We have a rental firm that leases sorting arms to fruit packers by the season, and it wants a three-finger pneumatic soft gripper for them. It'll pick apples, peaches and the odd filled jar, no two the same shape, without bruising and without being reset for each one. The arms get knocked about, wiped down and passed on to the next packer. Fingers will wear first, so someone with hand tools must be able to change one and leave the rest of the works together.

It has to hold 2 kg at rest, dry and gripped round the middle, for anything 50 to 90 mm across at 6 bar. A few leases need up to 100 mm; they'll accept a workshop reset for that. Closing should take a quarter of a second or less, and be adjustable to slower. The arm points down into crates: keep the fingertips within 210 mm of the mounting face, the open gripper inside a 170 mm circle (tubes aside), and the whole thing under 600 g. The arm gives us 2 to 6 bar through two 6 mm tubes. An emergency stop mustn't drop the load; we may add valves on the arm's side.

There are two flat adapters, both screwed on from above: one has four M5 on a 61 mm circle, the other four M3 on a 54 mm circle, turned 45 degrees from the M5s. Inside the bolt circle an adapter can have pockets up to 5 mm deep. We'll make about 500 a year. You know the shop: we mill aluminium in lots on three-axis machines, and one fitter assembles with hand tools and a small press. One dedicated forming tool for the whole product is the most we can take on.

**Design reasoning**

## What 2 kg asks of each finger

The load weighs 2 × 9.81 = 19.6 N. With dry friction of 0.5 and three fingers, each must press with 19.6 / (3 × 0.5) = 13 N. Peaches need much less, so air pressure should set the grip. The arm's acceleration adds to the load, and the 2 kg applies at rest only.

The fingers should bear a little below mid-length, about 71 mm below their pivots. The pressing force then has a lever of 68 mm, so each finger needs 13.1 × 0.068 = 0.89 N·m.

## Fingers that yield, and one drive for all three

| Choice | Option | At the brief's limits | Result |
|---|---|---|---|
| Finger | Inflated chamber, 22 × 20 mm at 1 bar | 44 N on a 10 mm arm = 0.44 N·m, half the need; a puncture drops the load | out |
| | Rigid finger with a pad | touches round fruit at one small spot with 13 N or more | out |
| | Ribbed wedge that bends round the load | holds no air; takes its torque from outside | chosen |
| Drive | One 20 mm bore, 8 mm rod | 264 mm² × 0.6 MPa = 158 N; 160 N needed | no margin |
| | One 25 mm bore, 10 mm rod | 412 mm² × 0.6 MPa = 247 N | chosen |
| | One 32 mm bore | more force, but wider and heavier | needed to hold twice the load |
| Closing stroke | Rod pushes out | 19% more area, but the drive pins move outside the pivots and the hub must reach past the posts | out |
| | Rod draws in | linkage stays inside the pivots | chosen |
| Hub to finger | Pins in slots | saves the links' height, but a pin slides about 1 mm in line contact, in dust and juice | out |
| | Short links | every joint only turns | chosen |

The cylinder stands rod down between a round flange and a three-armed base plate. Three posts hang from the arms, with the finger pivots at 43.2 mm radius. A hub on the rod pulls three links, and each link turns a pair of side plates that clamps one finger.

## Ten millimetres of stroke, 32 degrees of finger

With the finger upright, the drive pin sits 18 mm inboard of the pivot and 1.5 mm below it. A 17 mm link joins it to a hub pin at 22 mm radius. A 10 mm stroke swings the finger 31.8°, from 14° outward to about 18° inward. The links lean only 11 to 14°, so they put little side force on the posts.

The lever on the rod's force is 18.5 mm open and 16.7 mm closed. Take the closed end, with a tenth of the force lost to seals: 222 / 3 × 0.0167 = 1.24 N·m. That allows 18 N at mid-finger, and 3 × 18 × 0.5 = 27 N of hold against 19.6 N. At 2 bar, before seal friction, the press falls to about 7 N per finger. That isn't yet shown to spare soft fruit, and a finger touching alone can still press with 82 × 0.0167 / 0.068 = 20 N.

Open, the fingers' faces lie on a 98 mm circle at the fourth rib and a wider one below it. They lean 14 + 9.7 = 23.7°, so a ball centred at that rib has 98 × cos 23.7° = 90 mm, with nothing to spare. Fruit of 90 mm must sit lower, toward the fifth rib, where 99 mm fits; whether the fingers still close under it there must be settled before release. For 100 mm fruit each finger moves out one bolt pitch of 7.2 mm, which gives 112 mm.

## A finger that bends without folding

The finger is a TPU wedge 102 mm long, with skins of 2.5 mm at the root and 1.6 mm at the tip. Six ribs join them at 12.3 mm pitch. The upper four are 2.8 mm bars that end in 1.2 mm hinges, so the skins can slide past each other while the bars keep them apart. At the fifth rib the half-width inside is 4.5 mm and a hinge takes 4.4 mm, so the last two ribs are thin throughout. Draft adds up to 0.4 mm to every rib at mid-width.

I estimate that 5 N at the fourth rib bends the finger 9 mm. If only one finger touches, it yields: 39 mm of travel at that rate is about 22 N, against 18 N in a full grip.

## Joints that survive dust and seasons

At 6 bar each link pulls 85 N when closing. If the fingers jam while opening, it pushes 101 N (295 N / 3, along the leaning link).

- **Finger pivots and drive pins.** A stepped stainless pin stands still in the side plates. Post and link each run on such a pin's 4.95 mm journal in two flanged acetal bushes: 101 / (4.95 × 16) = 1.3 MPa, dry running.
- **Hub pins.** These rock only 3°, so 3 mm dowels run directly in the greased hub.
- **Posts.** A tenon seats each post in a pocket of the base plate, and two M4 screws hold it. The pocket sets the pivot's direction within about half a degree.
- **Height.** The pivots hang 29.3 mm below the base plate. At the end of the stroke the hub stops 3.8 mm short of the plate, and the links pass the sunk screw heads by 1.5 mm.

## Pieces for a milling shop

| Piece | Material | Process | What that asks of the shape |
|---|---|---|---|
| Flange, base plate | aluminium 6061-T6 | milled from plate | round tool corners, holes from one side |
| Post, link | aluminium 6061-T6 | milled, reamed | bearing seat cut with the face or hole that it must match |
| Hub | aluminium 6061-T6 | milled, pin holes in a jig | arms and rod socket in one set-up |
| Hub disc | aluminium 6061-T6 | turned, drilled in a jig | plain disc |
| Side plate | aluminium 6061-T6, 2 mm | laser-cut, pin holes reamed in a jig | flat, one pattern for all six |
| Carrier pin | stainless steel 303 | turned, ground | straight journal, short ends |
| Finger | TPU | injection moulded | 1° draft, windows open to both sides |

The finger mould is the one forming tool. Three identical fingers make it 1,500 shots a year. The aluminium is anodised against juice and wiping. The fingers touch food, so a food-contact grade of TPU must be chosen before release; the model names none yet.

Cylinder, elbows, bushes, sleeves and fasteners are bought. The cylinder has a 10 mm stroke, an extended rod and internal bumpers that serve as the end stops.

## Air, and the emergency stop

Two speed-control elbows screw into one side of the cylinder, and both tubes leave in the same direction. They throttle the exhaust, so the fingers close steadily. The lower port closes the fingers and the upper one opens them. There is no cable.

The linkage doesn't lock itself. The arm's valve must grip in its rest state, and a pilot check valve at the wrist must trap the air in the closing line. That air is let off by hand before service.

## Putting it together, and changing a finger

1. Screw the base plate to the cylinder first, because the hub later hides those screws.
2. Build hub, disc and links as a group, push it onto the rod and fit the M5 screw. The hub's socket holds the rod's flats, so no spanner is needed there.
3. Screw the posts on from above.
4. Push one side plate with its two pins through post and link. Add bolts, sleeves, finger, second plate and nuts.
5. Fit flange and elbows, then stroke it at low pressure.

To change a finger, slacken the upper bolt and draw the two lower ones. The finger then slides out downward with its sleeves, and the joints stay together.

## Check against the brief

| Target | Verdict |
|---|---|
| 2 kg at rest, 50 to 90 mm, 6 bar | missed for straight-sided jars of 50 to about 68 mm, about 12 N at 50 mm; wider jars reach at most 27 / 19.6 = 1.4 times the load, also short of 2; round fruit to be tested: I estimate 22 to 30 N at friction 0.5, a margin of 1.1 to 1.5 where 2 is wanted |
| Up to 100 mm after a reset | room met (112 × cos 23.7° = 103 mm ball at the fourth rib); hold to be tested |
| No bruising, mixed shapes | to be tested; pressure sets the press |
| Close in 0.25 s, adjustable | 10 mm at 50 mm/s = 0.2 s; to be tested with the arm's valve |
| Tips within 210 mm | met: 188 mm at the lowest point of the swing |
| Open within 170 mm | met: 137 mm, or 151 mm with the fingers set out |
| Under 600 g | met by estimate with the 25 mm bore, about 500 g; open with the 32 mm bore; weigh the first one |
| 2 to 6 bar, two 6 mm tubes | met: the cylinder takes 1 to 10 bar, the two elbows 6 mm tube at up to 10 bar |
| Both adapters | met with the 25 mm bore; two screw heads stand 4 mm into the adapter's pockets, the M3 screws must end inside the flange, and the M5 screws at most 3 mm under it, above the upper elbow; open with the 32 mm bore until its screws clear the M3 holes |
| Emergency stop | missed by the gripper alone; to be tested with the check valve |
| Finger change with hand tools | met: two bolts out, one slackened |
| Knocks and wiping | to be tested, as is the wear of fingers and bushes; the firm must first say how many picks a season brings |
| 500 a year, one forming tool | one tool met: the finger mould, 3 × 500 = 1,500 shots; machine and fitting hours for 500 still to be worked out |

The hold is the thin spot. An arm that accelerates hard should carry about 1 kg, and with a straight-sided jar of 50 mm no more than 12 / (2 × 9.81) = 0.6 kg. Below about 85 mm the stroke ends before the full 18 N is reached, and the hold also relies on the fingers closing under the fruit; below 50 mm I don't count on 2 kg. A straight-sided jar gives them nothing to close under: at 50 mm it bends each finger about 15 mm, for 8 N, and 3 × 8 × 0.5 = 12 N. The 13.1 N needed takes 13.1 × 9 / 5 = 24 mm of bend, 9 mm more on each side, so jars under about 68 mm fall short.

A falling jar can hurt whoever stands at the crate, so the hold should be twice the load: 39 N, or 26 N a finger, which takes 26 × 0.068 × 3 / 0.0167 = 318 N at the rod. Before release, a 32 mm bore with a 12 mm rod (691 mm² × 0.6 MPa × 0.9 = 373 N) and a finger stiff enough for 26 N on a 50 mm jar must go into the model that follows, with flange, hub, joints and weight worked out again. On its usual 32.5 mm square the cylinder's screws would cut into the M3 holes, so the cylinder must be turned clear of them and the screw heads sunk flush. It would press with 11 N a finger at 2 bar, and a finger touching alone with up to 39 × 26 / 15 = 68 N at 6 bar; for soft fruit a regulator on the arm's side must therefore bring the closing air down to 1.2 bar, which gives 7 N a finger or 20 N alone. For jars a valve switched by the arm must bypass the regulator, so that nobody resets it between loads. The grip must be tried on peaches for bruises. The model that follows has none of these changes yet: it still has the 25 mm bore, the softer finger and the screw heads that stand out. If a post sits slightly turned and its finger drags, the fitter slackens its screws, strokes the gripper and tightens them again, then renews their threadlocker one screw at a time. The hub pins need food-grade grease, sprayed into the links' forks, at each return from lease.

design.py (build123d, millimetres) builds the pieces and their assembly, and ends with product, the parts list, where each made piece names the folder of its shop programs. Its other words: bodies: what moves as one, the first standing still; joins: how the copies of a body hold; joints: a tree, each at 0 in the pose drawn; stops: copies that meet at the end of a range; loops: pins that close a linkage; order: each copy with the way it comes from, and how far; show: about six seconds of the product at work; stands: false if it is held, hung or bolted down; mounted: what a wall, door or bench holds; part_of: the larger machine; carries: the load of its use; yearly: how many are made in a year; spec: the ratings, loads, sizes and flows of such a product; drives: what moves each axis; tools: tool points with their payload. Part 1 of 2:

FILE: design.py
"""Three-finger pneumatic fin ray gripper: one compact cylinder turns three soft fingers through a hub and three links."""

from math import asin, cos, degrees, radians, sin, sqrt, tan

from build123d import *


# Fits and edges
PIN_D = 3  # the hub pins (ISO 2338, m6) and the reamed holes of the side plates
PIN_FREE = 3.05  # reamed: the hub pins rock in the hub, greased
PIN_SLIP, PIN_TIGHT, PIN_GRIP = 3.02, 2.98, 6  # a hub pin slips through the link's near cheek, grips in the far one and stops flush on the press's anvil
PILOT_PLAY = 0.05
LEAD_IN = 0.3
M3, M4, M5, M6 = 3, 4, 5, 6
PITCH = {M3: 0.5, M4: 0.7, M5: 0.8, M6: 1.0}
CLEAR = {M3: 3.4, M4: 4.5, M5: 5.5, M6: 6.6}

# Linkage
ARM_ANGLES = (90, 210, 330)
PIVOT_R = 43.2
HUB_PIN_R = 22
LINK_L = 17
OPEN_ANGLE = 14  # the finger's centre line leans out by this with the rod out
STROKE = 10
JOINT_R = 4.8  # round ends of post and link
JOINT_W = 17.6  # width of post, link and base arm
PLATE_GAP = 22  # post or link and two bush flanges, with 0.4 of end play

# Finger bearings: stepped pins stand still between the side plates; post and link each run on one in two flanged bushes
EYE_D, EYE_BUSH_BORE, EYE_BUSH_L, EYE_BUSH_PRESS = 7, 5, 6, 0.04  # reamed seat; the bush's bore as fitted, and its length in the seat
EYE_FLANGE_D, EYE_FLANGE_T = 9, 2
JOURNAL_PLAY, JOURNAL_EDGE = 0.05, 0.2
END_PRESS, END_PLAY, END_ROOT_R = 0.02, 0.02, 0.2  # one end is pressed into the first plate up to its shoulder, the second plate slips on the other
JOURNAL_D = EYE_BUSH_BORE - JOURNAL_PLAY

# Side plate: the pivot is the origin, x points outward and y up the finger
PLATE_T = 2
DRIVE_PIN = (-18, -1.5)
TIE_BOLT = (8.2, 1.1)  # its sleeve lies bare between the plates, 0.6 clear of the post
FINGER_X, ROW_Y, ROW_PITCH, ROW_COUNT = -3.2, -16, 7.2, 4
BOLT_HOLE = CLEAR[M3]
ROOT_SLEEVE_D, BOLT_SLEEVE_BORE = 6, 3.2  # all three bolts clamp the plates on sleeves, so that they neither crush the root nor pinch the joints
TIE_SLEEVE_D = 4.5
PLATE_FOOT, LOBE_R, LOBE_LEAN, FOOT_R, NECK_R = -22.5, 5.6, 9, 1, 5
PLATE_CORNERS = [(14.2, PLATE_FOOT, 1.5), (17.6, -5.3, 3), (8.5, 6.7, 2), (-2.5, 5.6, 6), (-6, 2.9, 5)]  # x, y, radius
PLATE_NECK = (-15, 2.3)
ROW_X = [(k - (ROW_COUNT - 1) / 2) * ROW_PITCH for k in range(ROW_COUNT)]
BOLTS = [(FINGER_X + ROW_X[0], ROW_Y), (FINGER_X + ROW_X[-1], ROW_Y), TIE_BOLT]

# Finger: x across its depth from the centre line, y as on the side plate, z across its width
FINGER_TOP, ROOT_FOOT, TIP_Y, TIP_R = -7, -21, -106.7, 2.3  # TIP_Y: centre of the round tip
FLANK_ANGLE = 9.7
ROOT_W, TIP_W, FINGER_EDGE_R, ROOT_EDGE_R = PLATE_GAP, 14, 0.7, 1.5
SKIN_ROOT, SKIN_TIP = 2.5, 1.6
RIB_FIRST, RIB_PITCH, RIB_COUNT, STIFF_RIBS = -34, 12.3, 6, 4
RIB_T, HINGE_T, HINGE_L, RIB_RAMP = 2.8, 1.2, 4.4, 1
WINDOW_R, CORE_R, DRAFT = 0.8, 0.5, 1  # CORE_R: in the tip and in the root's pockets
CORE_POCKET, CORE_WEB = (-11.4, -8.8), 1.8  # the root is cored above the bolts, down to a web
DOT_FIRST, DOT_PITCH, DOT_BALL_R, DOT_H = -12, 3.6, 1.1, 0.3
DOT_ROWS = [5] * 5 + [4] * 12 + [3] * 9  # dots in each row, from the root down
DOT_SPAN_ROOT, DOT_SPAN_TIP = 14.6, 8

# Post
POST_DROP = 29.3  # base plate to pivot
POST_SCREW_Y, POST_THREAD, POST_DRILL = 4.7, 10.5, 13.5
POCKET_W, POCKET_L, POCKET_R, POCKET_DEPTH = 7.5, 15.5, 2.5, 1.5  # under each base arm: it locates and clocks the post's tenon
TENON_H = 1.6  # the tenon seats on the pocket's floor
TENON_END_PLAY, TENON_SIDE_PLAY = 0.2, 0.1  # before anodising; the tenon's sides clock the post and its ends stand clear
POST_TOP = POST_DROP + POCKET_DEPTH

# Link
FORK_W, FORK_FLOOR, FORK_R = 9.6, 7.4, 3.5  # the floor is measured from the drive pin

# Hub and its disc
HUB_D, HUB_T, HUB_BORE, HUB_ARM_W, HUB_FILLET = 27, 2 * JOINT_R, 12, 8.8, 4.5
HUB_ARM_R = HUB_PIN_R + JOINT_R
DISC_D, DISC_T, DISC_PCD = 28, 3.5, 20
HUB_BORE_DEPTH, HUB_BORE_POINT, ROD_SOCKET_R = 1.5, 118, 2.2  # the bore's cone leads the rod into a socket that centres it and holds its flats
ROD_SOCKET_PLAY = 0.15  # before anodising: the socket takes the bought rod's flats as an 8 mm spanner does (ISO 691)

# Base plate
BASE_T, BASE_AF, BASE_CORNER_R, BASE_FILLET = 4.5, 59, 5, 4.5
BASE_ARM_R = PIVOT_R + JOINT_R
SPOT_D, SPOT_DEPTH = 11, 1.7  # keeps the screw heads 1.5 clear of the raised links

# Flange
FLANGE_D, FLANGE_T = 70, 3.5
ARM_PCD = 61  # four tapped M5 for the robot's adapter, screwed from above at 3 N m; a screw may end 3 under the flange, over the upper elbow
TAPPED_PCD = 54  # four M3, whose screws end inside the flange: the barrel's corners lie under them
SPARE_SQUARE = 24  # two spare holes on the other diagonal
FLANGE_RECESS = 1.5  # takes the cylinder's rear pilot

# Compact cylinder, with the usual mounting of a 25 mm bore (M6 on a 28 square, M5 ports, M5 in the rod): z from its rod face
BORE, ROD_D, BARREL_W, BARREL_L, BARREL_CHAMFER = 25, 10, 40, 42, 2.5
MOUNT_SQUARE, MOUNT_THREAD, MOUNT_BORE = 28, 12, 5
PORT_RIB_W, PORT_RIB_H, PORT_Z, PORT_THREAD = 12.6, 2, (8, 32), 5
GROOVE_X, GROOVE_MOUTH, GROOVE_W, GROOVE_LIP, GROOVE_DEPTH, GROOVE_FLARE = 8.1, 3.4, 4.2, 1.6, 5.5, 1.5  # for reed switches
COVER_D, COVER_Z, COVER_BOSS_D, PILOT_D = 26, (2, 6.5), 18, 17
FRONT_PILOT, REAR_PILOT, FRONT_BOSS, REAR_BOSS = 2, 1, 11, 9
CLIP_D, CLIP_BORE, CLIP_T, CLIP_GAP = 27.2, 22, 1.2, 5  # DIN 472 for a 26 mm bore
COVER_CORD, COVER_GROOVE_D, COVER_GROOVE_W = 1.5, 23.5, 2.1
BUSH_D, BUSH_Z, ROD_PLAY = 12, (4, FRONT_BOSS), 0.05
ROD_SEAL_D, ROD_SEAL_Z, ROD_SEAL_LIP, ROD_SEAL_SQUEEZE = 14, (-0.5, 3), 0.8, 0.15
BUMPER_BORE, BUMPER_SEAT, BUMPER_PROUD, BUMPER_STRETCH = 14.5, 1.5, 1, 0.1  # rubber ring on each cover's boss
PISTON_D, PISTON_L, PISTON_CAP_L, SPIGOT_D = 24.8, 10, 4.5, 6
PISTON_CORD, PISTON_GROOVE_D, PISTON_GROOVE_W = 2, 21.6, 2.7
SPIGOT_CORD, SPIGOT_GLAND_D, SPIGOT_GLAND_L = 1, 7.6, 1.4  # seals the piston on the rod
MAGNET_D, MAGNET_BORE, MAGNET_T = 24, 16, 3
RIVET_D, RIVET_H = 8, 1.5  # the rod's end is spun over the piston
ROD_THREAD, ROD_FLATS, ROD_FLATS_L = 11, 8, 5
MOUNTS = [(MOUNT_SQUARE / 2, -MOUNT_SQUARE / 2), (-MOUNT_SQUARE / 2, MOUNT_SQUARE / 2)]

# Speed control elbow: z from the port's face, x toward the socket for 6 mm tube
TUBE_D, STUD_L, WASHER_D, WASHER_T, AIRWAY = 6, 3.5, 8, 0.5, 2.2
SWIVEL_D, SWIVEL_Z, SOCKET_Z, SWIVEL_ANGLES = 12.6, (2, 13), 7.8, (-4, 1)
SOCKET = [(0, 4.9), (8.5, 4.9), (11.5, 7.7), (18.5, 7.9), (22, 7.3)]  # x, radius
SOCKET_BLEND, ELBOW_EDGE_R = 2.5, 0.5
STEM_D, STEM_FOOT_D, STEM_HEX, STEM_HEX_H, STEM_HEX_TURN, STEM_TOP = 7.5, 9, 9, 2.5, 12, 16.5
GALLERY_D, GALLERY_L, TUBE_STOP = 9.5, 3.6, 10
STEM_CORD, STEM_GROOVE_D, STEM_GROOVE_W, STEM_RING_Z = 1, 5.9, 1.4, (4, 11.6)
NEEDLE_D, NEEDLE_PITCH, NEEDLE_SHANK, NEEDLE_SEAT, NEEDLE_POINT, NEEDLE_SHOULDER = 4, 0.5, 2.4, 4, (4.5, 7), 11
NEEDLE_COLLAR_T = 0.5  # keeps the needle's O-ring under the shoulder
LOCK_D, LOCK_H, KNOB_D, KNOB_Z, KNURL = 9, 2.5, 6.6, (23.5, 28), 0.5
GUIDE_D, GUIDE_T, SLEEVE_D, SLEEVE_X = 15, 1.7, 11, 16
COLLAR_D, COLLAR_NECK, COLLAR_X = 14.6, 8.7, (25.4, 27.6)
TUBE_CORD, TUBE_GLAND_D, TUBE_GLAND_L = 2, 9.3, 2.8
BARB_D, BARB_X, BARB_ROOM = 9.4, (18.8, 20), 17  # the collar's catch, and the room behind it in the guide ring
GRAB_T, GRAB_X, GRAB_BITE, GRAB_TEETH = 0.2, (17.2, 18.2), 0.15, 8  # toothed ring that holds the tube

# Fasteners: head diameter, head height, key
LOW_HEAD = {M4: (7, 2.8, 2.5), M5: (8.5, 3.5, 3), M6: (10, 4, 4)}  # DIN 7984
PAN_HEAD, CROSS_W = (5.6, 2.4, 3), 0.6  # ISO 7045 M3
TRUSS_HEAD = (6.9, 1.9, 2)  # M3 with hexagon socket, head to JIS B 1111
NUT_AF, NUT_HEX_H, NUT_H, NUT_RING_D = 5.5, 2.4, 4, 4
SCREW_L, DISC_SCREW_L = 12, 8
BOLT_L = 30  # passes the nylon ring and ends level with the nut's crown
CARRIER_W, HUB_PIN_L = PLATE_GAP + 2 * PLATE_T, 18


def swung(point, angle):
    """A point of the carrier, outward and upward from the pivot, when the finger leans out by angle."""
    a = radians(angle)
    return point[0] * cos(a) - point[1] * sin(a), point[0] * sin(a) + point[1] * cos(a)


def hub_height(angle):
    """Height of the hub pins over the pivots, and the links' lean, for a finger angle."""
    out, up = swung(DRIVE_PIN, angle)
    reach = PIVOT_R + out - HUB_PIN_R
    return up + sqrt(LINK_L**2 - reach**2), degrees(asin(reach / LINK_L))


# Heights, with the open fingertips on the floor
PIVOT_Z = TIP_R - swung((FINGER_X, TIP_Y), OPEN_ANGLE)[1]
DRIVE_R, DRIVE_Z = PIVOT_R + swung(DRIVE_PIN, OPEN_ANGLE)[0], PIVOT_Z + swung(DRIVE_PIN, OPEN_ANGLE)[1]
HUB_PIN_Z, LINK_LEAN = PIVOT_Z + hub_height(OPEN_ANGLE)[0], hub_height(OPEN_ANGLE)[1]
HUB_Z = HUB_PIN_Z - HUB_T / 2
BASE_Z = PIVOT_Z + POST_DROP
BARREL_Z = BASE_Z + BASE_T
FLANGE_Z = BARREL_Z + BARREL_L
ROD_Z = HUB_Z + DISC_T
PISTON_Z = BARREL_Z + FRONT_BOSS + BUMPER_PROUD
PORT_Y = -BARREL_W / 2 - PORT_RIB_H
SWING = min((k / 10 for k in range(450)), key=lambda a: abs(PIVOT_Z + hub_height(OPEN_ANGLE - a)[0] - HUB_PIN_Z - STROKE))

STANDING = (Align.CENTER, Align.CENTER, Align.MIN)
HANGING = (Align.CENTER, Align.CENTER, Align.MAX)


def on_circle(diameter, count, start):
    return [swung((diameter / 2, 0), start + k * 360 / count) for k in range(count)]


def nearest(shapes, point):
    return shapes.sort_by_distance(point)[0]


def rims(part, diameter):
    """The round edges of that diameter."""
    return part.edges().filter_by(GeomType.CIRCLE).filter_by(lambda e: abs(2 * e.radius - diameter) < 1e-4)


def side_edges(part):
    """The edges of the lowest and the highest face."""
    levels = part.edges().group_by(Axis.Z)
    return levels[0] + levels[-1]


def half_section(*points):
    """Half the section of a round piece, from (radius, z) points."""
    with BuildSketch(Plane.XZ) as section:
        with BuildLine():
            Polyline(*points, close=True)
        make_face()
    return section.sketch


# ---------------------------------------------------------------- made pieces

ARM_HOLES, TAPPED_HOLES = on_circle(ARM_PCD, 4, 0), on_circle(TAPPED_PCD, 4, 45)
SPARE_HOLES = [(SPARE_SQUARE / 2, SPARE_SQUARE / 2), (-SPARE_SQUARE / 2, -SPARE_SQUARE / 2)]
POST_HOLES = [swung((PIVOT_R, side * POST_SCREW_Y), a) for a in ARM_ANGLES for side in (-1, 1)]
DISC_HOLES = on_circle(DISC_PCD, 4, 45)


def flange_outline():
    with BuildSketch() as outline:
        Circle(FLANGE_D / 2)
    return outline.sketch


def make_flange():
    with BuildPart() as flange:
        extrude(flange_outline(), FLANGE_T)
        Cylinder((PILOT_D + PILOT_PLAY) / 2, FLANGE_RECESS, align=STANDING, mode=Mode.SUBTRACT)
        chamfer(rims(flange, FLANGE_D) + [rims(flange, PILOT_D + PILOT_PLAY).sort_by(Axis.Z)[0]], LEAD_IN)
        for places, diameter in ((ARM_HOLES, M5), (TAPPED_HOLES, M3), (MOUNTS, CLEAR[M6]), (SPARE_HOLES, CLEAR[M5])):
            with Locations(*places):
                Hole(diameter / 2)
    return flange.part


def base_outline():
    with BuildSketch() as outline:
        RegularPolygon(BASE_AF / 2, 6, major_radius=False)
        fillet(outline.vertices(), BASE_CORNER_R)
        with PolarLocations(0, len(ARM_ANGLES), ARM_ANGLES[0]):
            Rectangle(BASE_ARM_R, JOINT_W, align=(Align.MIN, Align.CENTER))
        fillet([nearest(outline.vertices(), swung((BASE_AF / 2, side * JOINT_W / 2), a)) for a in ARM_ANGLES for side in (-1, 1)], BASE_FILLET)
    return outline.sketch


def post_pockets():
    with BuildSketch() as pockets:
        with PolarLocations(PIVOT_R, len(ARM_ANGLES), ARM_ANGLES[0]):
            RectangleRounded(POCKET_W, POCKET_L, POCKET_R)
    return pockets.sketch


def make_base_plate():
    with BuildPart() as plate:
        extrude(base_outline(), BASE_T)
        extrude(post_pockets(), POCKET_DEPTH, mode=Mode.SUBTRACT)
        Hole((PILOT_D + PILOT_PLAY) / 2)
        chamfer(side_edges(plate), LEAD_IN)
        with Locations(*POST_HOLES):
            Hole(CLEAR[M4] / 2)
        with Locations(*MOUNTS):
            Hole(CLEAR[M6] / 2)
            Cylinder(SPOT_D / 2, SPOT_DEPTH, align=STANDING, mode=Mode.SUBTRACT)
    return plate.part


def post_outline():
    with BuildSketch() as outline:
        Rectangle(2 * JOINT_R, POST_TOP, align=(Align.CENTER, Align.MIN))
        Circle(JOINT_R)  # round foot
    return outline.sketch


def tenon_outline():
    """x along the pivot."""
    with BuildSketch() as outline:
        RectangleRounded(POCKET_L - TENON_END_PLAY, POCKET_W - TENON_SIDE_PLAY, POCKET_R)
    return outline.sketch


def make_post():
    """The pivot is the z axis; y points up to the base plate."""
    top, tenon = Plane.ZX.offset(POST_TOP), tenon_outline()
    with BuildPart() as post:
        extrude(post_outline(), JOINT_W / 2, both=True)
        Hole(EYE_D / 2)
        chamfer(side_edges(post), LEAD_IN)
        with BuildSketch(top):
            Rectangle(JOINT_W, 2 * JOINT_R)
            add(tenon, mode=Mode.SUBTRACT)
        extrude(amount=-TENON_H, mode=Mode.SUBTRACT)
        chamfer(post.edges().group_by(Axis.Y)[-1], LEAD_IN)
        with Locations(top):
            with Locations((-POST_SCREW_Y, 0), (POST_SCREW_Y, 0)):
                Cylinder(M4 / 2, POST_THREAD, align=HANGING, mode=Mode.SUBTRACT)
                Cylinder((M4 - PITCH[M4]) / 2, POST_DRILL, align=HANGING, mode=Mode.SUBTRACT)
    return post.part


def hub_outline():
    with BuildSketch() as outline:
        Circle(HUB_D / 2)
        with PolarLocations(0, len(ARM_ANGLES), ARM_ANGLES[0]):
            Rectangle(HUB_ARM_R, HUB_ARM_W, align=(Align.MIN, Align.CENTER))
        fillet([nearest(outline.vertices(), swung((HUB_D / 2, side * HUB_ARM_W / 2), a)) for a in ARM_ANGLES for side in (-1, 1)], HUB_FILLET)
    return outline.sketch


def rod_socket():
    with BuildSketch() as outline:
        RectangleRounded(ROD_D + ROD_SOCKET_PLAY, ROD_FLATS + ROD_SOCKET_PLAY, ROD_SOCKET_R)
    return outline.sketch


def make_hub():
    rim = HUB_T - HUB_BORE_DEPTH
    with BuildPart() as hub:
        extrude(hub_outline(), HUB_T)
        revolve(half_section((0, rim - HUB_BORE / 2 / tan(radians(HUB_BORE_POINT / 2))), (HUB_BORE / 2, rim), (HUB_BORE / 2, HUB_T), (0, HUB_T)), Axis.Z, mode=Mode.SUBTRACT)
        extrude(rod_socket(), HUB_T, mode=Mode.SUBTRACT)
        chamfer(hub.edges().group_by(Axis.Z)[-1], LEAD_IN)
        # The seat of the disc leaves only the three arms standing
        seat_r = (DISC_D + PILOT_PLAY) / 2
        revolve(half_section((0, 0), (seat_r + LEAD_IN, 0), (seat_r, LEAD_IN), (seat_r, DISC_T), (0, DISC_T)), Axis.Z, mode=Mode.SUBTRACT)
        with Locations(*DISC_HOLES):
            Hole(M3 / 2)
        for a in ARM_ANGLES:
            with Locations(Rot(0, 0, a) * Pos(HUB_PIN_R, 0, HUB_T / 2) * Rot(90, 0, 0)):
                Cylinder(PIN_FREE / 2, HUB_ARM_W + 2, mode=Mode.SUBTRACT)
        chamfer(rims(hub, PIN_FREE), LEAD_IN)
    return hub.part


def make_hub_disc():
    with BuildPart() as disc:
        Cylinder(DISC_D / 2, DISC_T, align=STANDING)
        chamfer(rims(disc, DISC_D), LEAD_IN)
        Hole(CLEAR[M5] / 2)
        with Locations(*DISC_HOLES):
            Hole(CLEAR[M3] / 2)
    return disc.part


def link_outline():
    with BuildSketch() as outline:
        with Locations((0, LINK_L / 2)):
            SlotCenterToCenter(LINK_L, 2 * JOINT_R, rotation=90)
    return outline.sketch


def make_link():
    """The drive pin is the z axis; y points to the hub pin in the fork."""
    with BuildPart() as link:
        extrude(link_outline(), JOINT_W / 2, both=True)
        Hole(EYE_D / 2)
        with Locations((0, LINK_L, JOINT_W / 2)):
            CounterBoreHole(PIN_TIGHT / 2, PIN_SLIP / 2, JOINT_W - PIN_GRIP)
        chamfer(side_edges(link), LEAD_IN)
        with BuildSketch(Plane.YZ):
            with Locations((FORK_FLOOR, 0)):
                RectangleRounded(2 * LINK_L, FORK_W, FORK_R, align=(Align.MIN, Align.CENTER))
        extrude(amount=2 * JOINT_R, both=True, mode=Mode.SUBTRACT)
    return link.part


def plate_outline():
    side = swung((-LOBE_R, 0), LOBE_LEAN)
    touch = (DRIVE_PIN[0] + side[0], DRIVE_PIN[1] + side[1])
    foot = (touch[0] + (touch[1] - PLATE_FOOT) * tan(radians(LOBE_LEAN)), PLATE_FOOT)
    with BuildSketch() as outline:
        Polygon(foot, *[corner[:2] for corner in PLATE_CORNERS], PLATE_NECK, touch, align=None)
        with Locations(DRIVE_PIN):
            Circle(LOBE_R)
        for x, y, radius in [(*foot, FOOT_R), *PLATE_CORNERS, (*PLATE_NECK, NECK_R)]:
            fillet(nearest(outline.vertices(), (x, y)), radius)
    return outline.sketch


PLATE_HOLES = [(FINGER_X + x, ROW_Y) for x in ROW_X] + [TIE_BOLT]
PLATE_PINS = [(0, 0), DRIVE_PIN]


def make_side_plate():
    with BuildPart() as plate:
        extrude(plate_outline(), PLATE_T)
        with Locations(*PLATE_PINS):
            Hole(PIN_D / 2)
        chamfer(rims(plate, PIN_D), LEAD_IN)
        with Locations(*PLATE_HOLES):
            Hole(BOLT_HOLE / 2)
    return plate.part


def make_carrier_pin():
    """The pressed end points to +z."""
    with BuildPart() as pin:
        Cylinder(JOURNAL_D / 2, PLATE_GAP)
        chamfer(rims(pin, JOURNAL_D), JOURNAL_EDGE)
        for diameter, align in ((PIN_D + END_PRESS, STANDING), (PIN_D - END_PLAY, HANGING)):
            Cylinder(diameter / 2, CARRIER_W / 2, align=align)
            fillet(nearest(rims(pin, diameter), (0, 0, 0)), END_ROOT_R)
        chamfer(side_edges(pin), LEAD_IN)
    return pin.part


def flank(y):
    """Half the finger's depth at y."""
    return TIP_R / cos(radians(FLANK_ANGLE)) + (y - TIP_Y) * tan(radians(FLANK_ANGLE))


def inside(y):
    """Half the room between the skins at y; they thin toward the tip."""
    return flank(y) - SKIN_TIP - (SKIN_ROOT - SKIN_TIP) * (y - TIP_Y) / (ROOT_FOOT - TIP_Y)


def half_width(y):
    """The root is parallel between the plates; below it the finger narrows."""
    return min(ROOT_W, TIP_W + (ROOT_W - TIP_W) * (y - TIP_Y + TIP_R) / (ROOT_FOOT - TIP_Y + TIP_R)) / 2


def rib_face(k, side):
    """The right half of rib k's upper (1) or lower (-1) face, from the middle to the skin: a stiff bar, then a thin hinge."""
    y = RIB_FIRST - k * RIB_PITCH
    hinge, bar, end = y + side * HINGE_T / 2, y + side * RIB_T / 2, inside(y) - HINGE_L
    return ([(end - RIB_RAMP, bar), (end, hinge)] if k < STIFF_RIBS else []) + [(inside(hinge), hinge)]


def finger_windows():
    roofs = [[(inside(ROOT_FOOT), ROOT_FOOT)]] + [rib_face(k, -1) for k in range(RIB_COUNT)]
    floors = [rib_face(k, 1) for k in range(RIB_COUNT)] + [[(inside(TIP_Y), TIP_Y - CORE_R)]]
    with BuildSketch(Plane.XY.offset(PLATE_GAP / 2)) as windows:
        for roof, floor in zip(roofs, floors):
            right = floor + roof[::-1]
            Polygon(*right, *[(-x, y) for x, y in right[::-1]], align=None)
        fillet([v for v in windows.vertices() if v.Y > TIP_Y and abs(v.X) > inside(v.Y) - WINDOW_R], WINDOW_R)
        fillet(windows.vertices().group_by(Axis.Y)[0], CORE_R)
    return windows.sketch


def finger_blank():
    """The finger's outside, with the dots on its gripping face (-x)."""
    crown = ROOT_W / 2 * tan(radians(DRAFT))
    touch = swung((TIP_R, 0), -FLANK_ANGLE)
    top, tip = FINGER_TOP + 1, TIP_Y - TIP_R - 1
    with BuildPart() as blank:
        with BuildSketch():
            with BuildLine():
                Polyline((touch[0], TIP_Y + touch[1]), (flank(top), top), (-flank(top), top), (-touch[0], TIP_Y + touch[1]))
                ThreePointArc((-touch[0], TIP_Y + touch[1]), (0, TIP_Y - TIP_R), (touch[0], TIP_Y + touch[1]))
            make_face()
        extrude(amount=ROOT_W, both=True)
        side = [(y, half_width(y)) for y in (FINGER_TOP - crown, ROOT_FOOT, tip)]
        with BuildSketch(Plane.YZ):
            Polygon(*[(y, -z) for y, z in side[::-1]], (FINGER_TOP, 0), *side, align=None)
        extrude(amount=2 * flank(top), both=True, mode=Mode.INTERSECT)
        fillet((blank.edges() - blank.edges().filter_by(Axis.X)).filter_by(lambda e: abs(e.center().Z) > TIP_W / 2 - FINGER_EDGE_R), FINGER_EDGE_R)
        # The root's two upper edges are rounded
        with BuildSketch() as shoulders:
            Polygon((0, tip - 1), (flank(tip) + 1, tip - 1), (flank(FINGER_TOP) + crown, FINGER_TOP + crown), (0, FINGER_TOP + crown), align=None)
            fillet(shoulders.vertices().sort_by(Axis.X)[-1], ROOT_EDGE_R)
            mirror(about=Plane.YZ)
        extrude(amount=ROOT_W, both=True, mode=Mode.INTERSECT)
        sunk = swung((DOT_BALL_R - DOT_H, 0), FLANK_ANGLE)
        dots = []
        for row, count in enumerate(DOT_ROWS):
            y = DOT_FIRST - row * DOT_PITCH * cos(radians(FLANK_ANGLE))
            span = DOT_SPAN_ROOT + (DOT_SPAN_TIP - DOT_SPAN_ROOT) * row / (len(DOT_ROWS) - 1)
            dots += [(sunk[0] - flank(y), y + sunk[1], span * (k / (count - 1) - 0.5)) for k in range(count)]
        with Locations(*dots):
            Sphere(DOT_BALL_R)
    return blank.part


def make_finger():
    blank, windows = finger_blank(), finger_windows()
    with BuildPart() as cores:
        extrude(windows, -PLATE_GAP / 2, dir=(0, 0, 1), taper=DRAFT)
        with BuildSketch(Plane.XY.offset(PLATE_GAP / 2)) as pockets:
            low, high = CORE_POCKET
            Polygon((inside(low), low), (inside(high), high), (-inside(high), high), (-inside(low), low), align=None)
            fillet(pockets.vertices(), CORE_R)
        extrude(amount=-(PLATE_GAP - CORE_WEB) / 2, taper=DRAFT)
        mirror(about=Plane.XY)
    with BuildPart() as finger:
        add(blank)
        add(cores.part, mode=Mode.SUBTRACT)
        with Locations(*[(x, ROW_Y) for x in ROW_X]):  # four holes, so that the finger can be set one hole further out
            Hole(ROOT_SLEEVE_D / 2)
    return finger.part


# ---------------------------------------------------------------- bought: the cylinder


def make_ring(outside, bore, low, high):
    with BuildPart() as ring:
        with BuildSketch(Plane.XY.offset(low)):
            Circle(outside / 2)
            Circle(bore / 2, mode=Mode.SUBTRACT)
        extrude(amount=high - low)
    return ring.part


def make_o_ring(inner, outer, cord):
    """Unsqueezed, midway between the two diameters that it seals."""
    with BuildPart() as ring:
        Torus((inner + outer) / 4, cord / 2)
    return ring.part


def make_cylinder_barrel():
    face, mouth, slot = -BARREL_W / 2, GROOVE_MOUTH / 2, GROOVE_W / 2
    groove = [(-mouth, face - PORT_RIB_H), (mouth + GROOVE_FLARE, face - PORT_RIB_H), (mouth + GROOVE_FLARE, face), (mouth, face + GROOVE_LIP / 2), (mouth, face + GROOVE_LIP),
              (slot, face + GROOVE_LIP), (slot, face + GROOVE_DEPTH), (-slot, face + GROOVE_DEPTH), (-slot, face + GROOVE_LIP), (-mouth, face + GROOVE_LIP)]
    with BuildSketch() as grooves:
        Polygon(*[(GROOVE_X + x, y) for x, y in groove], align=None)
        mirror(about=Plane.YZ)
    clip, seat = COVER_Z[0] - CLIP_T, COVER_Z[1]
    end = [(COVER_D / 2, 0), (COVER_D / 2, clip), (CLIP_D / 2, clip), (CLIP_D / 2, COVER_Z[0]), (COVER_D / 2, COVER_Z[0]), (COVER_D / 2, seat), (BORE / 2, seat)]
    with BuildPart() as barrel:
        with BuildSketch() as profile:
            Rectangle(BARREL_W, BARREL_W)
            chamfer(profile.vertices(), BARREL_CHAMFER)
            with Locations((0, face)):
                Rectangle(PORT_RIB_W, 2 * PORT_RIB_H)
            with PolarLocations(0, 4):  # the grooves of the sides and the back
                add(grooves.sketch, mode=Mode.SUBTRACT)
            with GridLocations(MOUNT_SQUARE, MOUNT_SQUARE, 2, 2):
                Circle(MOUNT_BORE / 2, mode=Mode.SUBTRACT)
        extrude(amount=BARREL_L)
        revolve(half_section((0, 0), *end, *[(r, BARREL_L - z) for r, z in end[::-1]], (0, BARREL_L)), Axis.Z, mode=Mode.SUBTRACT)
        with Locations((0, 0, 0), (0, 0, BARREL_L - MOUNT_THREAD)):
            with GridLocations(MOUNT_SQUARE, MOUNT_SQUARE, 2, 2):
                Cylinder(M6 / 2, MOUNT_THREAD, align=STANDING, mode=Mode.SUBTRACT)
        with Locations(*[Pos(0, PORT_Y, z) * Rot(90, 0, 0) for z in PORT_Z]):
            Cylinder(M5 / 2, PORT_THREAD, align=HANGING, mode=Mode.SUBTRACT)
            Cylinder(AIRWAY / 2, -PORT_Y, align=HANGING, mode=Mode.SUBTRACT)
    return barrel.part


def cover_outside(pilot, boss):
    """A cover's outline from its pilot, round its O-ring's groove, to the boss that stops the piston."""
    groove = [(sum(COVER_Z) + side * COVER_GROOVE_W) / 2 for side in (-1, 1)]
    r = (COVER_D - PILOT_PLAY) / 2
    return [(PILOT_D / 2 - LEAD_IN, -pilot), (PILOT_D / 2, LEAD_IN - pilot), (PILOT_D / 2, COVER_Z[0]), (r, COVER_Z[0]), (r, groove[0]), (COVER_GROOVE_D / 2, groove[0]),
            (COVER_GROOVE_D / 2, groove[1]), (r, groove[1]), (r, COVER_Z[1]), (COVER_BOSS_D / 2, COVER_Z[1]), (COVER_BOSS_D / 2, boss - BUMPER_SEAT),
            (BUMPER_BORE / 2, boss - BUMPER_SEAT), (BUMPER_BORE / 2, boss)]


def make_front_cover():
    with BuildPart() as cover:
        revolve(half_section((0, -FRONT_PILOT), *cover_outside(FRONT_PILOT, FRONT_BOSS), (0, FRONT_BOSS)), Axis.Z)
        Hole(ROD_D / 2 + LEAD_IN)
        for diameter, (low, high) in ((ROD_SEAL_D, ROD_SEAL_Z), (BUSH_D, BUSH_Z)):
            with Locations((0, 0, low)):
                Cylinder(diameter / 2, high - low, align=STANDING, mode=Mode.SUBTRACT)
    return cover.part


def make_rear_cover():
    with BuildPart() as cover:
        revolve(half_section((0, -REAR_PILOT), *cover_outside(REAR_PILOT, REAR_BOSS), (0, REAR_BOSS)), Axis.Z)
    return cover.part


def make_circlip():
    with BuildPart() as clip:
        with BuildSketch():
            Circle(CLIP_D / 2)
            Circle(CLIP_BORE / 2, mode=Mode.SUBTRACT)
            with Locations((0, CLIP_D / 2)):
                Rectangle(CLIP_GAP, CLIP_D / 2, mode=Mode.SUBTRACT)
        extrude(amount=CLIP_T)
    return clip.part


def make_rod_seal():
    """A U-cup that opens toward the pressure, drawn into the rod and its seat by its squeeze."""
    (low, high), rod, seat = ROD_SEAL_Z, ROD_D / 2 - ROD_SEAL_SQUEEZE, ROD_SEAL_D / 2 + ROD_SEAL_SQUEEZE
    with BuildPart() as seal:
        revolve(half_section((rod, low), (seat, low), (seat, high), (seat - ROD_SEAL_LIP, high), ((rod + seat) / 2, (low + high) / 2), (rod + ROD_SEAL_LIP, high), (rod, high)), Axis.Z)
    return seal.part


def make_piston_rod():
    shoulder = PISTON_Z - ROD_Z
    top = shoulder + PISTON_L
    with BuildPart() as rod:
        revolve(half_section((0, 0), (ROD_D / 2 - LEAD_IN, 0), (ROD_D / 2, LEAD_IN), (ROD_D / 2, shoulder), (SPIGOT_D / 2, shoulder), (SPIGOT_D / 2, top - RIVET_H), (RIVET_D / 2, top - RIVET_H), (RIVET_D / 2, top), (0, top)), Axis.Z)
        Cylinder(M5 / 2, ROD_THREAD, align=STANDING, mode=Mode.SUBTRACT)
        with Locations((0, ROD_FLATS / 2 + ROD_D / 2), (0, -ROD_FLATS / 2 - ROD_D / 2)):
            Box(ROD_D, ROD_D, ROD_FLATS_L, align=STANDING, mode=Mode.SUBTRACT)
    return rod.part


def make_piston():
    high = PISTON_L - PISTON_CAP_L
    groove = [(high + side * PISTON_GROOVE_W) / 2 for side in (-1, 1)]
    with BuildPart() as piston:
        revolve(half_section((SPIGOT_D / 2, 0), (PISTON_D / 2, 0), (PISTON_D / 2, groove[0]), (PISTON_GROOVE_D / 2, groove[0]), (PISTON_GROOVE_D / 2, groove[1]), (PISTON_D / 2, groove[1]), (PISTON_D / 2, high), (SPIGOT_D / 2, high)), Axis.Z)
        Cylinder(SPIGOT_GLAND_D / 2, SPIGOT_GLAND_L, align=STANDING, mode=Mode.SUBTRACT)
    return piston.part


def make_piston_cap():
    with BuildPart() as cap:
        revolve(half_section((0, 0), (MAGNET_BORE / 2, 0), (MAGNET_BORE / 2, MAGNET_T), (MAGNET_D / 2, MAGNET_T), (MAGNET_D / 2 - RIVET_H / 2, PISTON_CAP_L), (0, PISTON_CAP_L)), Axis.Z)
        with Locations((0, 0, PISTON_CAP_L)):
            CounterBoreHole(SPIGOT_D / 2, RIVET_D / 2, RIVET_H)
    return cap.part


# ---------------------------------------------------------------- bought: the speed controls

ALONG_SOCKET = Pos(0, 0, SOCKET_Z) * Rot(0, 90, 0)
SOCKET_END = SOCKET[-1][0]
TUBE_SEAL_X = SLEEVE_X - TUBE_GLAND_L / 2


def make_elbow_body():
    with BuildPart() as body:
        with Locations((0, 0, SWIVEL_Z[0])):
            Cylinder(SWIVEL_D / 2, SWIVEL_Z[1] - SWIVEL_Z[0], align=STANDING)
        fillet(rims(body, SWIVEL_D), ELBOW_EDGE_R)
        with BuildSketch(Plane.XY.offset(SOCKET_Z)) as socket:
            Polygon((0, 0), (SOCKET_END, 0), *SOCKET[::-1], align=None)
            fillet([nearest(socket.vertices(), corner) for corner in SOCKET[1:-1]], SOCKET_BLEND)
        revolve(axis=Axis((0, 0, SOCKET_Z), (1, 0, 0)))
        Hole(STEM_D / 2)
        with Locations((0, 0, SOCKET_Z)):
            Cylinder(GALLERY_D / 2, GALLERY_L, mode=Mode.SUBTRACT)
        for diameter, start in ((AIRWAY, 0), (TUBE_D, TUBE_STOP), (TUBE_GLAND_D, SLEEVE_X - TUBE_GLAND_L), (SLEEVE_D, SLEEVE_X)):
            with Locations(ALONG_SOCKET * Pos(0, 0, start)):
                Cylinder(diameter / 2, SOCKET_END, align=STANDING, mode=Mode.SUBTRACT)
    return body.part


def make_elbow_stem():
    """Stud, shank and hexagon; the air passes a cross hole and the needle's seat. The check seal beside the needle isn't drawn"""
    with BuildPart() as stem:
        revolve(half_section((AIRWAY / 2, -STUD_L), (M5 / 2, -STUD_L), (M5 / 2, WASHER_T), (STEM_FOOT_D / 2, WASHER_T), (STEM_FOOT_D / 2, SWIVEL_Z[0]), (STEM_D / 2, SWIVEL_Z[0]),
                             (STEM_D / 2, STEM_TOP), (NEEDLE_D / 2, STEM_TOP), (NEEDLE_D / 2, NEEDLE_SEAT), (AIRWAY / 2, NEEDLE_SEAT)), Axis.Z)
        with BuildSketch(Plane.XY.offset(SWIVEL_Z[1])):
            RegularPolygon(STEM_HEX / 2, 6, major_radius=False, rotation=STEM_HEX_TURN)
            Circle(NEEDLE_D / 2, mode=Mode.SUBTRACT)
        extrude(amount=STEM_HEX_H)
        crown = SWIVEL_Z[1] + STEM_HEX_H
        revolve(half_section((STEM_HEX / 2, crown), (STEM_HEX, crown), (STEM_HEX, crown - STEM_HEX / 2 * tan(radians(30)))), Axis.Z, mode=Mode.SUBTRACT)
        for z in STEM_RING_Z:
            add(make_ring(STEM_D, STEM_GROOVE_D, z - STEM_GROOVE_W / 2, z + STEM_GROOVE_W / 2), mode=Mode.SUBTRACT)
        with Locations(ALONG_SOCKET):
            Cylinder(AIRWAY / 2, GALLERY_D, mode=Mode.SUBTRACT)
    return stem.part


def knurled(diameter, z):
    with BuildSketch(Plane.XY.offset(z)) as outline:
        Circle(diameter / 2)
        with PolarLocations(diameter / 2, round(3 * diameter)):
            Rectangle(KNURL, KNURL, rotation=45, mode=Mode.SUBTRACT)
    return outline.sketch


def make_needle():
    with BuildPart() as needle:
        revolve(half_section((0, NEEDLE_POINT[0]), (NEEDLE_SHANK / 2, NEEDLE_POINT[1]), (NEEDLE_SHANK / 2, NEEDLE_SHOULDER), (NEEDLE_D / 2, NEEDLE_SHOULDER), (NEEDLE_D / 2, KNOB_Z[0]),
                             (KNOB_D / 2 - KNURL, KNOB_Z[0]), (KNOB_D / 2 - KNURL, KNOB_Z[1]), (0, KNOB_Z[1])), Axis.Z)
        with Locations((0, 0, NEEDLE_SHOULDER - STEM_GROOVE_W)):
            Cylinder((NEEDLE_D - PILOT_PLAY) / 2, NEEDLE_COLLAR_T, align=HANGING)
        extrude(knurled(KNOB_D, KNOB_Z[0]), KNOB_Z[1] - KNOB_Z[0] - LEAD_IN)
    return needle.part


def make_needle_nut():
    with BuildPart() as nut:
        extrude(knurled(LOCK_D, STEM_TOP), LOCK_H)
        Hole(NEEDLE_D / 2, KNOB_Z[1])
    return nut.part


def make_guide_ring():
    with BuildPart() as ring:
        revolve(half_section((TUBE_D / 2, SLEEVE_X), (SLEEVE_D / 2, SLEEVE_X), (SLEEVE_D / 2, SOCKET_END), (GUIDE_D / 2, SOCKET_END), (GUIDE_D / 2, SOCKET_END + GUIDE_T), (COLLAR_NECK / 2, SOCKET_END + GUIDE_T),
                             (COLLAR_NECK / 2, BARB_X[1]), (BARB_D / 2, BARB_X[1]), (BARB_D / 2, BARB_ROOM), (TUBE_D / 2, BARB_ROOM)), Axis.Z)
        fillet(rims(ring, GUIDE_D), LEAD_IN)
    return ring.part


def make_grab_ring():
    (low, high), tooth, rim = GRAB_X, TUBE_D / 2 - GRAB_BITE, BARB_D / 2
    knee = (tooth + rim) / 2
    with BuildPart() as ring:
        revolve(half_section((tooth, low), (knee, high), (rim, high), (rim, high + GRAB_T), (knee, high + GRAB_T), (tooth, low + GRAB_T)), Axis.Z)
        with BuildSketch():
            with PolarLocations(0, GRAB_TEETH):
                Rectangle(knee, 2 * GRAB_T, align=(Align.MIN, Align.CENTER))
        extrude(amount=SOCKET_END, mode=Mode.SUBTRACT)
    return ring.part


def make_release_collar():
    with BuildPart() as collar:
        revolve(half_section((TUBE_D / 2, BARB_X[0]), (COLLAR_NECK / 2, BARB_X[0]), (BARB_D / 2, BARB_X[1]), (COLLAR_NECK / 2, BARB_X[1]), (COLLAR_NECK / 2, COLLAR_X[0]),
                             (COLLAR_D / 2, COLLAR_X[0]), (COLLAR_D / 2, COLLAR_X[1]), (TUBE_D / 2, COLLAR_X[1])), Axis.Z)
        fillet(collar.edges().group_by(Axis.Z)[-1], ELBOW_EDGE_R)
    return collar.part


# ---------------------------------------------------------------- bought: fasteners and bushes


def make_low_head_screw(d, length):
    head, high, key = LOW_HEAD[d]
    with BuildPart() as screw:
        Cylinder(head / 2, high, align=STANDING)
        fillet(screw.edges().sort_by(Axis.Z)[-1], d / 10)
        Cylinder(d / 2, length, align=HANGING)
        chamfer(screw.edges().sort_by(Axis.Z)[0], d / 10)
        with BuildSketch(Plane.XY.offset(high)):
            RegularPolygon(key / 2, 6, major_radius=False)
        extrude(amount=-0.75 * high, mode=Mode.SUBTRACT)
    return screw.part


def make_pan_screw(d, length):
    head, high, cross = PAN_HEAD
    with BuildPart() as screw:
        Cylinder(head / 2, high, align=STANDING)
        fillet(screw.edges().sort_by(Axis.Z)[-1], 0.55 * high)
        Cylinder(d / 2, length, align=HANGING)
        chamfer(screw.edges().sort_by(Axis.Z)[0], d / 10)
        with BuildSketch(Plane.XY.offset(high)):
            Rectangle(cross, CROSS_W)
            Rectangle(CROSS_W, cross)
        extrude(amount=-0.65 * high, mode=Mode.SUBTRACT)
    return screw.part


def make_truss_screw(d, length):
    head, high, key = TRUSS_HEAD
    with BuildPart() as screw:
        with BuildSketch(Plane.XZ):
            with BuildLine():
                Polyline((0.7 * key, high), (0, high), (0, -length), (0.4 * d, -length), (d / 2, d / 10 - length), (d / 2, 0), (head / 2, 0), (head / 2, 0.15 * high))
                RadiusArc((head / 2, 0.15 * high), (0.7 * key, high), -0.6 * head)
            make_face()
        revolve(axis=Axis.Z)
        with BuildSketch(Plane.XY.offset(high)):
            RegularPolygon(key / 2, 6, major_radius=False)
        extrude(amount=-0.65 * high, mode=Mode.SUBTRACT)
    return screw.part


def make_lock_nut():
    corner = NUT_AF / 2 / cos(radians(30))
    with BuildPart() as nut:
        with BuildSketch():
            RegularPolygon(NUT_AF / 2, 6, major_radius=False)
        extrude(amount=NUT_H)
        revolve(half_section((M3 / 2, 0), (NUT_AF / 2, 0), (corner, LEAD_IN), (corner, NUT_HEX_H - LEAD_IN), (NUT_AF / 2 - 0.1, NUT_HEX_H), (NUT_AF / 2 - 0.1, NUT_H - LEAD_IN), (NUT_AF / 2 - 0.1 - LEAD_IN, NUT_H),
                             (NUT_RING_D / 2, NUT_H), (NUT_RING_D / 2, NUT_H - LEAD_IN), (M3 / 2, NUT_H - LEAD_IN)), Axis.Z, mode=Mode.INTERSECT)
    return nut.part


def make_pin(d, length):
    with BuildPart() as pin:
        Cylinder(d / 2, length, align=STANDING)
        chamfer(pin.edges().filter_by(GeomType.CIRCLE), d / 10)
    return pin.part


def make_eye_bush():
    """z = 0 under the flange."""
    with BuildPart() as bush:
        Cylinder(EYE_FLANGE_D / 2, EYE_FLANGE_T, align=STANDING)
        Cylinder((EYE_D + EYE_BUSH_PRESS) / 2, EYE_BUSH_L, align=HANGING)
        Hole(EYE_BUSH_BORE / 2)
        chamfer(bush.edges().group_by(Axis.Z)[0] + rims(bush, EYE_BUSH_BORE).sort_by(Axis.Z)[-1:], LEAD_IN)
    return bush.part


# ---------------------------------------------------------------- places


def in_arm(angle, radius, z, lean=0):
    """A frame in an arm's upright plane: x outward, y up, z along the pins."""
    return Rot(0, 0, angle) * Pos(radius, 0, z) * Rot(90, 0, 0) * Rot(0, 0, lean)

FLIP = Rot(180, 0, 0)
POSTS = [in_arm(a, PIVOT_R, PIVOT_Z) for a in ARM_ANGLES]
CARRIERS = [in_arm(a, PIVOT_R, PIVOT_Z, OPEN_ANGLE) for a in ARM_ANGLES]
LINKS = [in_arm(a, DRIVE_R, DRIVE_Z, LINK_LEAN) for a in ARM_ANGLES]
FRONT_END, REAR_END = Pos(0, 0, BARREL_Z), Pos(0, 0, FLANGE_Z) * FLIP
PORTS = [Pos(0, PORT_Y, BARREL_Z + z) * Rot(90, 0, 0) for z in PORT_Z]
ELBOWS = [port * Rot(0, 0, 180 + swivel) for port, swivel in zip(PORTS, SWIVEL_ANGLES)]

if __name__ == "__main__":
    post, link, side_plate, finger = make_post(), make_link(), make_side_plate(), make_finger()
    mount_screw, post_screw = make_low_head_screw(M6, SCREW_L), make_low_head_screw(M4, SCREW_L)
    disc_screw, bolt, nut = make_pan_screw(M3, DISC_SCREW_L), make_truss_screw(M3, BOLT_L), make_lock_nut()
    carrier_pin, hub_pin, bush = make_carrier_pin(), make_pin(PIN_D, HUB_PIN_L), make_eye_bush()
    root_sleeve, tie_sleeve = make_ring(ROOT_SLEEVE_D, BOLT_SLEEVE_BORE, 0, PLATE_GAP), make_ring(TIE_SLEEVE_D, BOLT_SLEEVE_BORE, 0, PLATE_GAP)
    circlip, cover_ring, bumper = make_circlip(), make_o_ring(COVER_GROOVE_D, COVER_D, COVER_CORD), make_ring(COVER_BOSS_D, BUMPER_BORE - BUMPER_STRETCH, -BUMPER_SEAT, BUMPER_PROUD)
    elbow, stem, needle, needle_nut = make_elbow_body(), make_elbow_stem(), make_needle(), make_needle_nut()
    guide, grab_ring, collar, washer = make_guide_ring(), make_grab_ring(), make_release_collar(), make_ring(WASHER_D, M5, 0, WASHER_T)
    tube_seal, stem_ring = make_o_ring(TUBE_D, TUBE_GLAND_D, TUBE_CORD), make_o_ring(STEM_GROOVE_D, STEM_D, STEM_CORD)
    needle_ring = make_o_ring(NEEDLE_SHANK, NEEDLE_D, STEM_CORD)
    assembly = Compound(children=[
        Pos(0, 0, FLANGE_Z) * make_flange(),  # Flange-1
        Pos(0, 0, BASE_Z) * make_base_plate(),  # Base plate-1
        *[at * post for at in POSTS],  # Post
        Pos(0, 0, HUB_Z) * make_hub(),  # Hub-1
        Pos(0, 0, HUB_Z) * make_hub_disc(),  # Hub disc-1
        *[at * link for at in LINKS],  # Link
        *[at * Pos(0, 0, z) * side_plate for at in CARRIERS for z in (PLATE_GAP / 2, -PLATE_GAP / 2 - PLATE_T)],  # Side plate
        *[at * Pos(x, y) * carrier_pin for at in CARRIERS for x, y in PLATE_PINS],  # Carrier pin
        *[at * Pos(FINGER_X, 0) * finger for at in CARRIERS],  # Finger
        FRONT_END * make_cylinder_barrel(),  # Cylinder barrel-1
        FRONT_END * make_front_cover(),  # Front cover-1
        REAR_END * make_rear_cover(),  # Rear cover-1
        *[end * Pos(0, 0, COVER_Z[0] - CLIP_T) * circlip for end in (FRONT_END, REAR_END)],  # Circlip
        *[end * Pos(0, 0, sum(COVER_Z) / 2) * cover_ring for end in (FRONT_END, REAR_END)],  # Cover O-ring
        *[end * Pos(0, 0, z) * bumper for end, z in ((FRONT_END, FRONT_BOSS), (REAR_END, REAR_BOSS))],  # Bumper
        FRONT_END * make_ring(BUSH_D, ROD_D + ROD_PLAY, *BUSH_Z),  # Rod bush-1
        FRONT_END * make_rod_seal(),  # Rod seal-1
        Pos(0, 0, ROD_Z) * make_piston_rod(),  # Piston rod-1
        Pos(0, 0, PISTON_Z) * make_piston(),  # Piston-1
        Pos(0, 0, PISTON_Z + (PISTON_L - PISTON_CAP_L) / 2) * make_o_ring(PISTON_GROOVE_D, BORE, PISTON_CORD),  # Piston seal-1
        Pos(0, 0, PISTON_Z + SPIGOT_GLAND_L / 2) * make_o_ring(SPIGOT_D, SPIGOT_GLAND_D, SPIGOT_CORD),  # Spigot O-ring-1
        Pos(0, 0, PISTON_Z + PISTON_L - PISTON_CAP_L) * make_ring(MAGNET_D, MAGNET_BORE, 0, MAGNET_T),  # Piston magnet-1
        Pos(0, 0, PISTON_Z + PISTON_L - PISTON_CAP_L) * make_piston_cap(),  # Piston cap-1
        *[at * elbow for at in ELBOWS],  # Elbow body
        *[at * stem for at in PORTS],  # Elbow stem
        *[at * needle for at in PORTS],  # Needle
        *[at * needle_nut for at in PORTS],  # Needle nut
        *[at * washer for at in PORTS],  # Sealing washer
        *[at * Pos(0, 0, z) * stem_ring for at in PORTS for z in STEM_RING_Z],  # Stem O-ring
        *[at * Pos(0, 0, NEEDLE_SHOULDER - STEM_GROOVE_W / 2) * needle_ring for at in PORTS],  # Needle O-ring
        *[at * ALONG_SOCKET * guide for at in ELBOWS],  # Guide ring
        *[at * ALONG_SOCKET * grab_ring for at in ELBOWS],  # Grab ring
        *[at * ALONG_SOCKET * collar for at in ELBOWS],  # Release collar
        *[at * ALONG_SOCKET * Pos(0, 0, TUBE_SEAL_X) * tube_seal for at in ELBOWS],  # Tube seal
        *[Pos(x, y, FLANGE_Z + FLANGE_T) * mount_screw for x, y in MOUNTS],  # Cylinder screw
        *[Pos(x, y, BASE_Z + SPOT_DEPTH) * FLIP * mount_screw for x, y in MOUNTS],  # Cylinder screw
        *[Pos(x, y, BARREL_Z) * post_screw for x, y in POST_HOLES],  # Post screw
        Pos(0, 0, HUB_Z) * FLIP * make_low_head_screw(M5, SCREW_L),  # Rod screw-1
        *[Pos(x, y, HUB_Z) * FLIP * disc_screw for x, y in DISC_HOLES],  # Disc screw
        *[at * Pos(0, LINK_L, -JOINT_W / 2) * hub_pin for at in LINKS],  # Hub pin
        *[at * side * Pos(0, 0, JOINT_W / 2) * bush for at in POSTS + LINKS for side in (Pos(), FLIP)],  # Eye bush
        *[at * Pos(x, y, -PLATE_GAP / 2) * root_sleeve for at in CARRIERS for x, y in BOLTS[:2]],  # Root sleeve
        *[at * Pos(*TIE_BOLT, -PLATE_GAP / 2) * tie_sleeve for at in CARRIERS],  # Tie sleeve
        *[at * Pos(x, y, CARRIER_W / 2) * bolt for at in CARRIERS for x, y in BOLTS],  # Finger bolt
        *[at * Pos(x, y, -CARRIER_W / 2) * FLIP * nut for at in CARRIERS for x, y in BOLTS],  # Lock nut
    ])


# ---------------------------------------------------------------- product

CYLINDER = "compact pneumatic cylinder, bore 25, stroke 10, double acting, magnet, extended rod, 1 to 10 bar"
ELBOW = "speed control elbow, M5 to 6 mm tube, meter-out, 10 bar"
ALU, STEEL, NBR, BRASS = "aluminium 6061-T6", "stainless steel 304", "rubber NBR", "brass C360"
FINGERS = range(1, len(ARM_ANGLES) + 1)
UP, DOWN = [0, 0, 1], [0, 0, -1]

# The rating is for an enclosing grasp at rest, at 6 bar, on dry work of 50 to 90 mm: a ball pulls out at 22 to 30 N with friction 0.5, at 30 to 40 N with 0.7.
# For 90 to 100 mm the fingers are set one hole further out. Under 50 mm the stroke ends before the force is reached. The arm's acceleration counts as load.
PAYLOAD_KG, GRASP_Y = 2, RIB_FIRST - 3 * RIB_PITCH  # an enclosing grasp bears at the fourth rib
LINK_SWING = max(LINK_LEAN - hub_height(OPEN_ANGLE - turned)[1] for turned in range(round(SWING)))


def point(place, x=0, y=0, z=0):
    return [round(v, 4) for v in (place * Pos(x, y, z)).position]


def pin_axis(k, sign=1):
    return [*swung((0, -sign), ARM_ANGLES[k - 1]), 0]


def copies(name, *numbers):
    return [f"{name}-{n}" for n in numbers]


def thread(male, d, start, end, pitch=None):
    return {"male": male, "d": d, "pitch": pitch or PITCH[d], "from": list(start), "to": list(end)}


def needle_thread(male, low, high):
    return thread(male, NEEDLE_D, (0, 0, low), (0, 0, high), NEEDLE_PITCH)


def machined(folder, **more):
    return {"folder": folder, "material": ALU, "finish": "aluminium", **more}


def unit(name, material, finish, grams, **more):
    return {"bought": name, "material": material, "finish": finish, "grams": grams, **more}


def low_head(d, grams):
    return unit(f"DIN 7984 M{d}x{SCREW_L} low head socket screw", STEEL, "stainless steel", grams, threads=[thread(True, d, (0, 0, 0), (0, 0, -SCREW_L))])


BARREL_THREADS = [thread(False, M6, (*hole, z), (*hole, z + way * MOUNT_THREAD)) for hole in on_circle(MOUNT_SQUARE * sqrt(2), 4, 45) for z, way in ((0, 1), (BARREL_L, -1))]
BARREL_THREADS += [thread(False, M5, (0, PORT_Y, z), (0, PORT_Y + PORT_THREAD, z)) for z in PORT_Z]
CYLINDER_FIXED = ["Cylinder barrel-1", "Front cover-1", "Rear cover-1", "Rod bush-1", "Rod seal-1", *copies("Circlip", 1, 2), *copies("Cover O-ring", 1, 2), *copies("Bumper", 1, 2)]
CYLINDER_MOVING = ["Piston rod-1", "Piston-1", "Piston seal-1", "Spigot O-ring-1", "Piston magnet-1", "Piston cap-1"]


def elbow_parts(k):
    return [f"{name}-{k}" for name in ("Elbow stem", "Elbow body", "Needle", "Needle O-ring", "Needle nut", "Sealing washer", "Guide ring", "Grab ring", "Release collar", "Tube seal")] + copies("Stem O-ring", 2 * k - 1, 2 * k)


def bushed(name, k, first):
    """A post or link with its two bushes pressed in up to their flanges."""
    return {"group": f"{name.lower()} {k}", "steps": [
        {"put": [f"{name}-{k}"]},
        {"put": [f"Eye bush-{first}"], "from": pin_axis(k), "travel": 10},
        {"put": [f"Eye bush-{first + 1}"], "from": pin_axis(k, -1), "travel": 10}]}


def finger_steps(k):
    """The first plate, with its two pins pressed in, goes through post and link; bolts, sleeves, finger and second plate follow. All nuts take 0.8 N m."""
    head_side, nut_side, bolts = pin_axis(k), pin_axis(k, -1), range(3 * k - 2, 3 * k + 1)
    return [
        {"group": f"plate {k}", "steps": [
            {"put": [f"Side plate-{2 * k - 1}"]},
            {"put": copies("Carrier pin", 2 * k - 1, 2 * k), "from": nut_side, "travel": 5}]},
        {"put": [f"@plate {k}"], "from": head_side, "travel": BOLT_L},
        {"put": copies("Finger bolt", *bolts), "from": head_side, "travel": BOLT_L + 5},
        {"put": [*copies("Root sleeve", 2 * k - 1, 2 * k), f"Tie sleeve-{k}"], "from": nut_side, "travel": BOLT_L},
        {"put": [f"Finger-{k}"], "from": nut_side, "travel": BOLT_L},
        {"put": [f"Side plate-{2 * k}"], "from": nut_side, "travel": 12},
        {"put": copies("Lock nut", *bolts), "from": nut_side, "travel": 10},
    ]


# Air: 2 to 6 bar from a 5/2 valve on the arm, through two 6 mm tubes that end at the elbows' sockets; valves and tubes aren't part of the gripper.
# The lower port draws the rod in and closes the fingers (412 mm2: 206 N at 5 bar, 247 N at 6, before seal friction); the upper port opens them (491 mm2).
# The linkage doesn't lock itself: the arm's 5/2 valve must grip in its rest state, and the closing line needs a pilot check valve at the wrist, piloted by the opening line.
# The cell's stop then cuts valve and supply, and the trapped air keeps the load; it is let off by hand before service.
# There is no electric part; reed switches for the piston's magnet fit the barrel's grooves.
product = {
    "name": "Three-finger pneumatic fin ray gripper",
    "yearly": 500,
    "pieces": {
        "Flange": machined("flange", threads=[thread(False, d, (*hole, 0), (*hole, FLANGE_T)) for d, holes in ((M5, ARM_HOLES), (M3, TAPPED_HOLES)) for hole in holes]),
        "Base plate": machined("base_plate"),
        "Post": machined("post"),
        "Hub": machined("hub"),
        "Hub disc": machined("hub_disc"),
        "Link": machined("link"),
        "Side plate": machined("side_plate"),
        "Carrier pin": {"folder": "carrier_pin", "material": "stainless steel 303", "finish": "stainless steel"},
        "Finger": {"folder": "finger", "material": "TPU", "finish": "#5fd2d8 plastic"},  # 90 Shore A: 5 N at the fourth rib bends it 9 mm
        "Cylinder barrel": unit(CYLINDER, "aluminium 6063-T6", "aluminium", 93, threads=BARREL_THREADS),
        "Front cover": unit(CYLINDER, ALU, "aluminium", 7),
        "Rear cover": unit(CYLINDER, ALU, "aluminium", 9),
        "Circlip": unit(CYLINDER, "spring steel", "blackened steel", 1.7),
        "Cover O-ring": unit(CYLINDER, NBR, "black rubber", 0.2),
        "Bumper": unit(CYLINDER, NBR, "black rubber", 0.1),
        "Rod bush": unit(CYLINDER, "sintered bronze", "bronze", 1.7),
        "Rod seal": unit(CYLINDER, NBR, "black rubber", 0.3),
        "Piston rod": unit(CYLINDER, "steel C45", "chrome", 23, threads=[thread(False, M5, (0, 0, 0), (0, 0, ROD_THREAD))]),
        "Piston": unit(CYLINDER, ALU, "aluminium", 6),
        "Piston seal": unit(CYLINDER, NBR, "black rubber", 0.3),
        "Spigot O-ring": unit(CYLINDER, NBR, "black rubber", 0.02),
        "Piston magnet": unit(CYLINDER, "bonded ferrite", "dark grey plastic", 2.7),
        "Piston cap": unit(CYLINDER, ALU, "aluminium", 3),
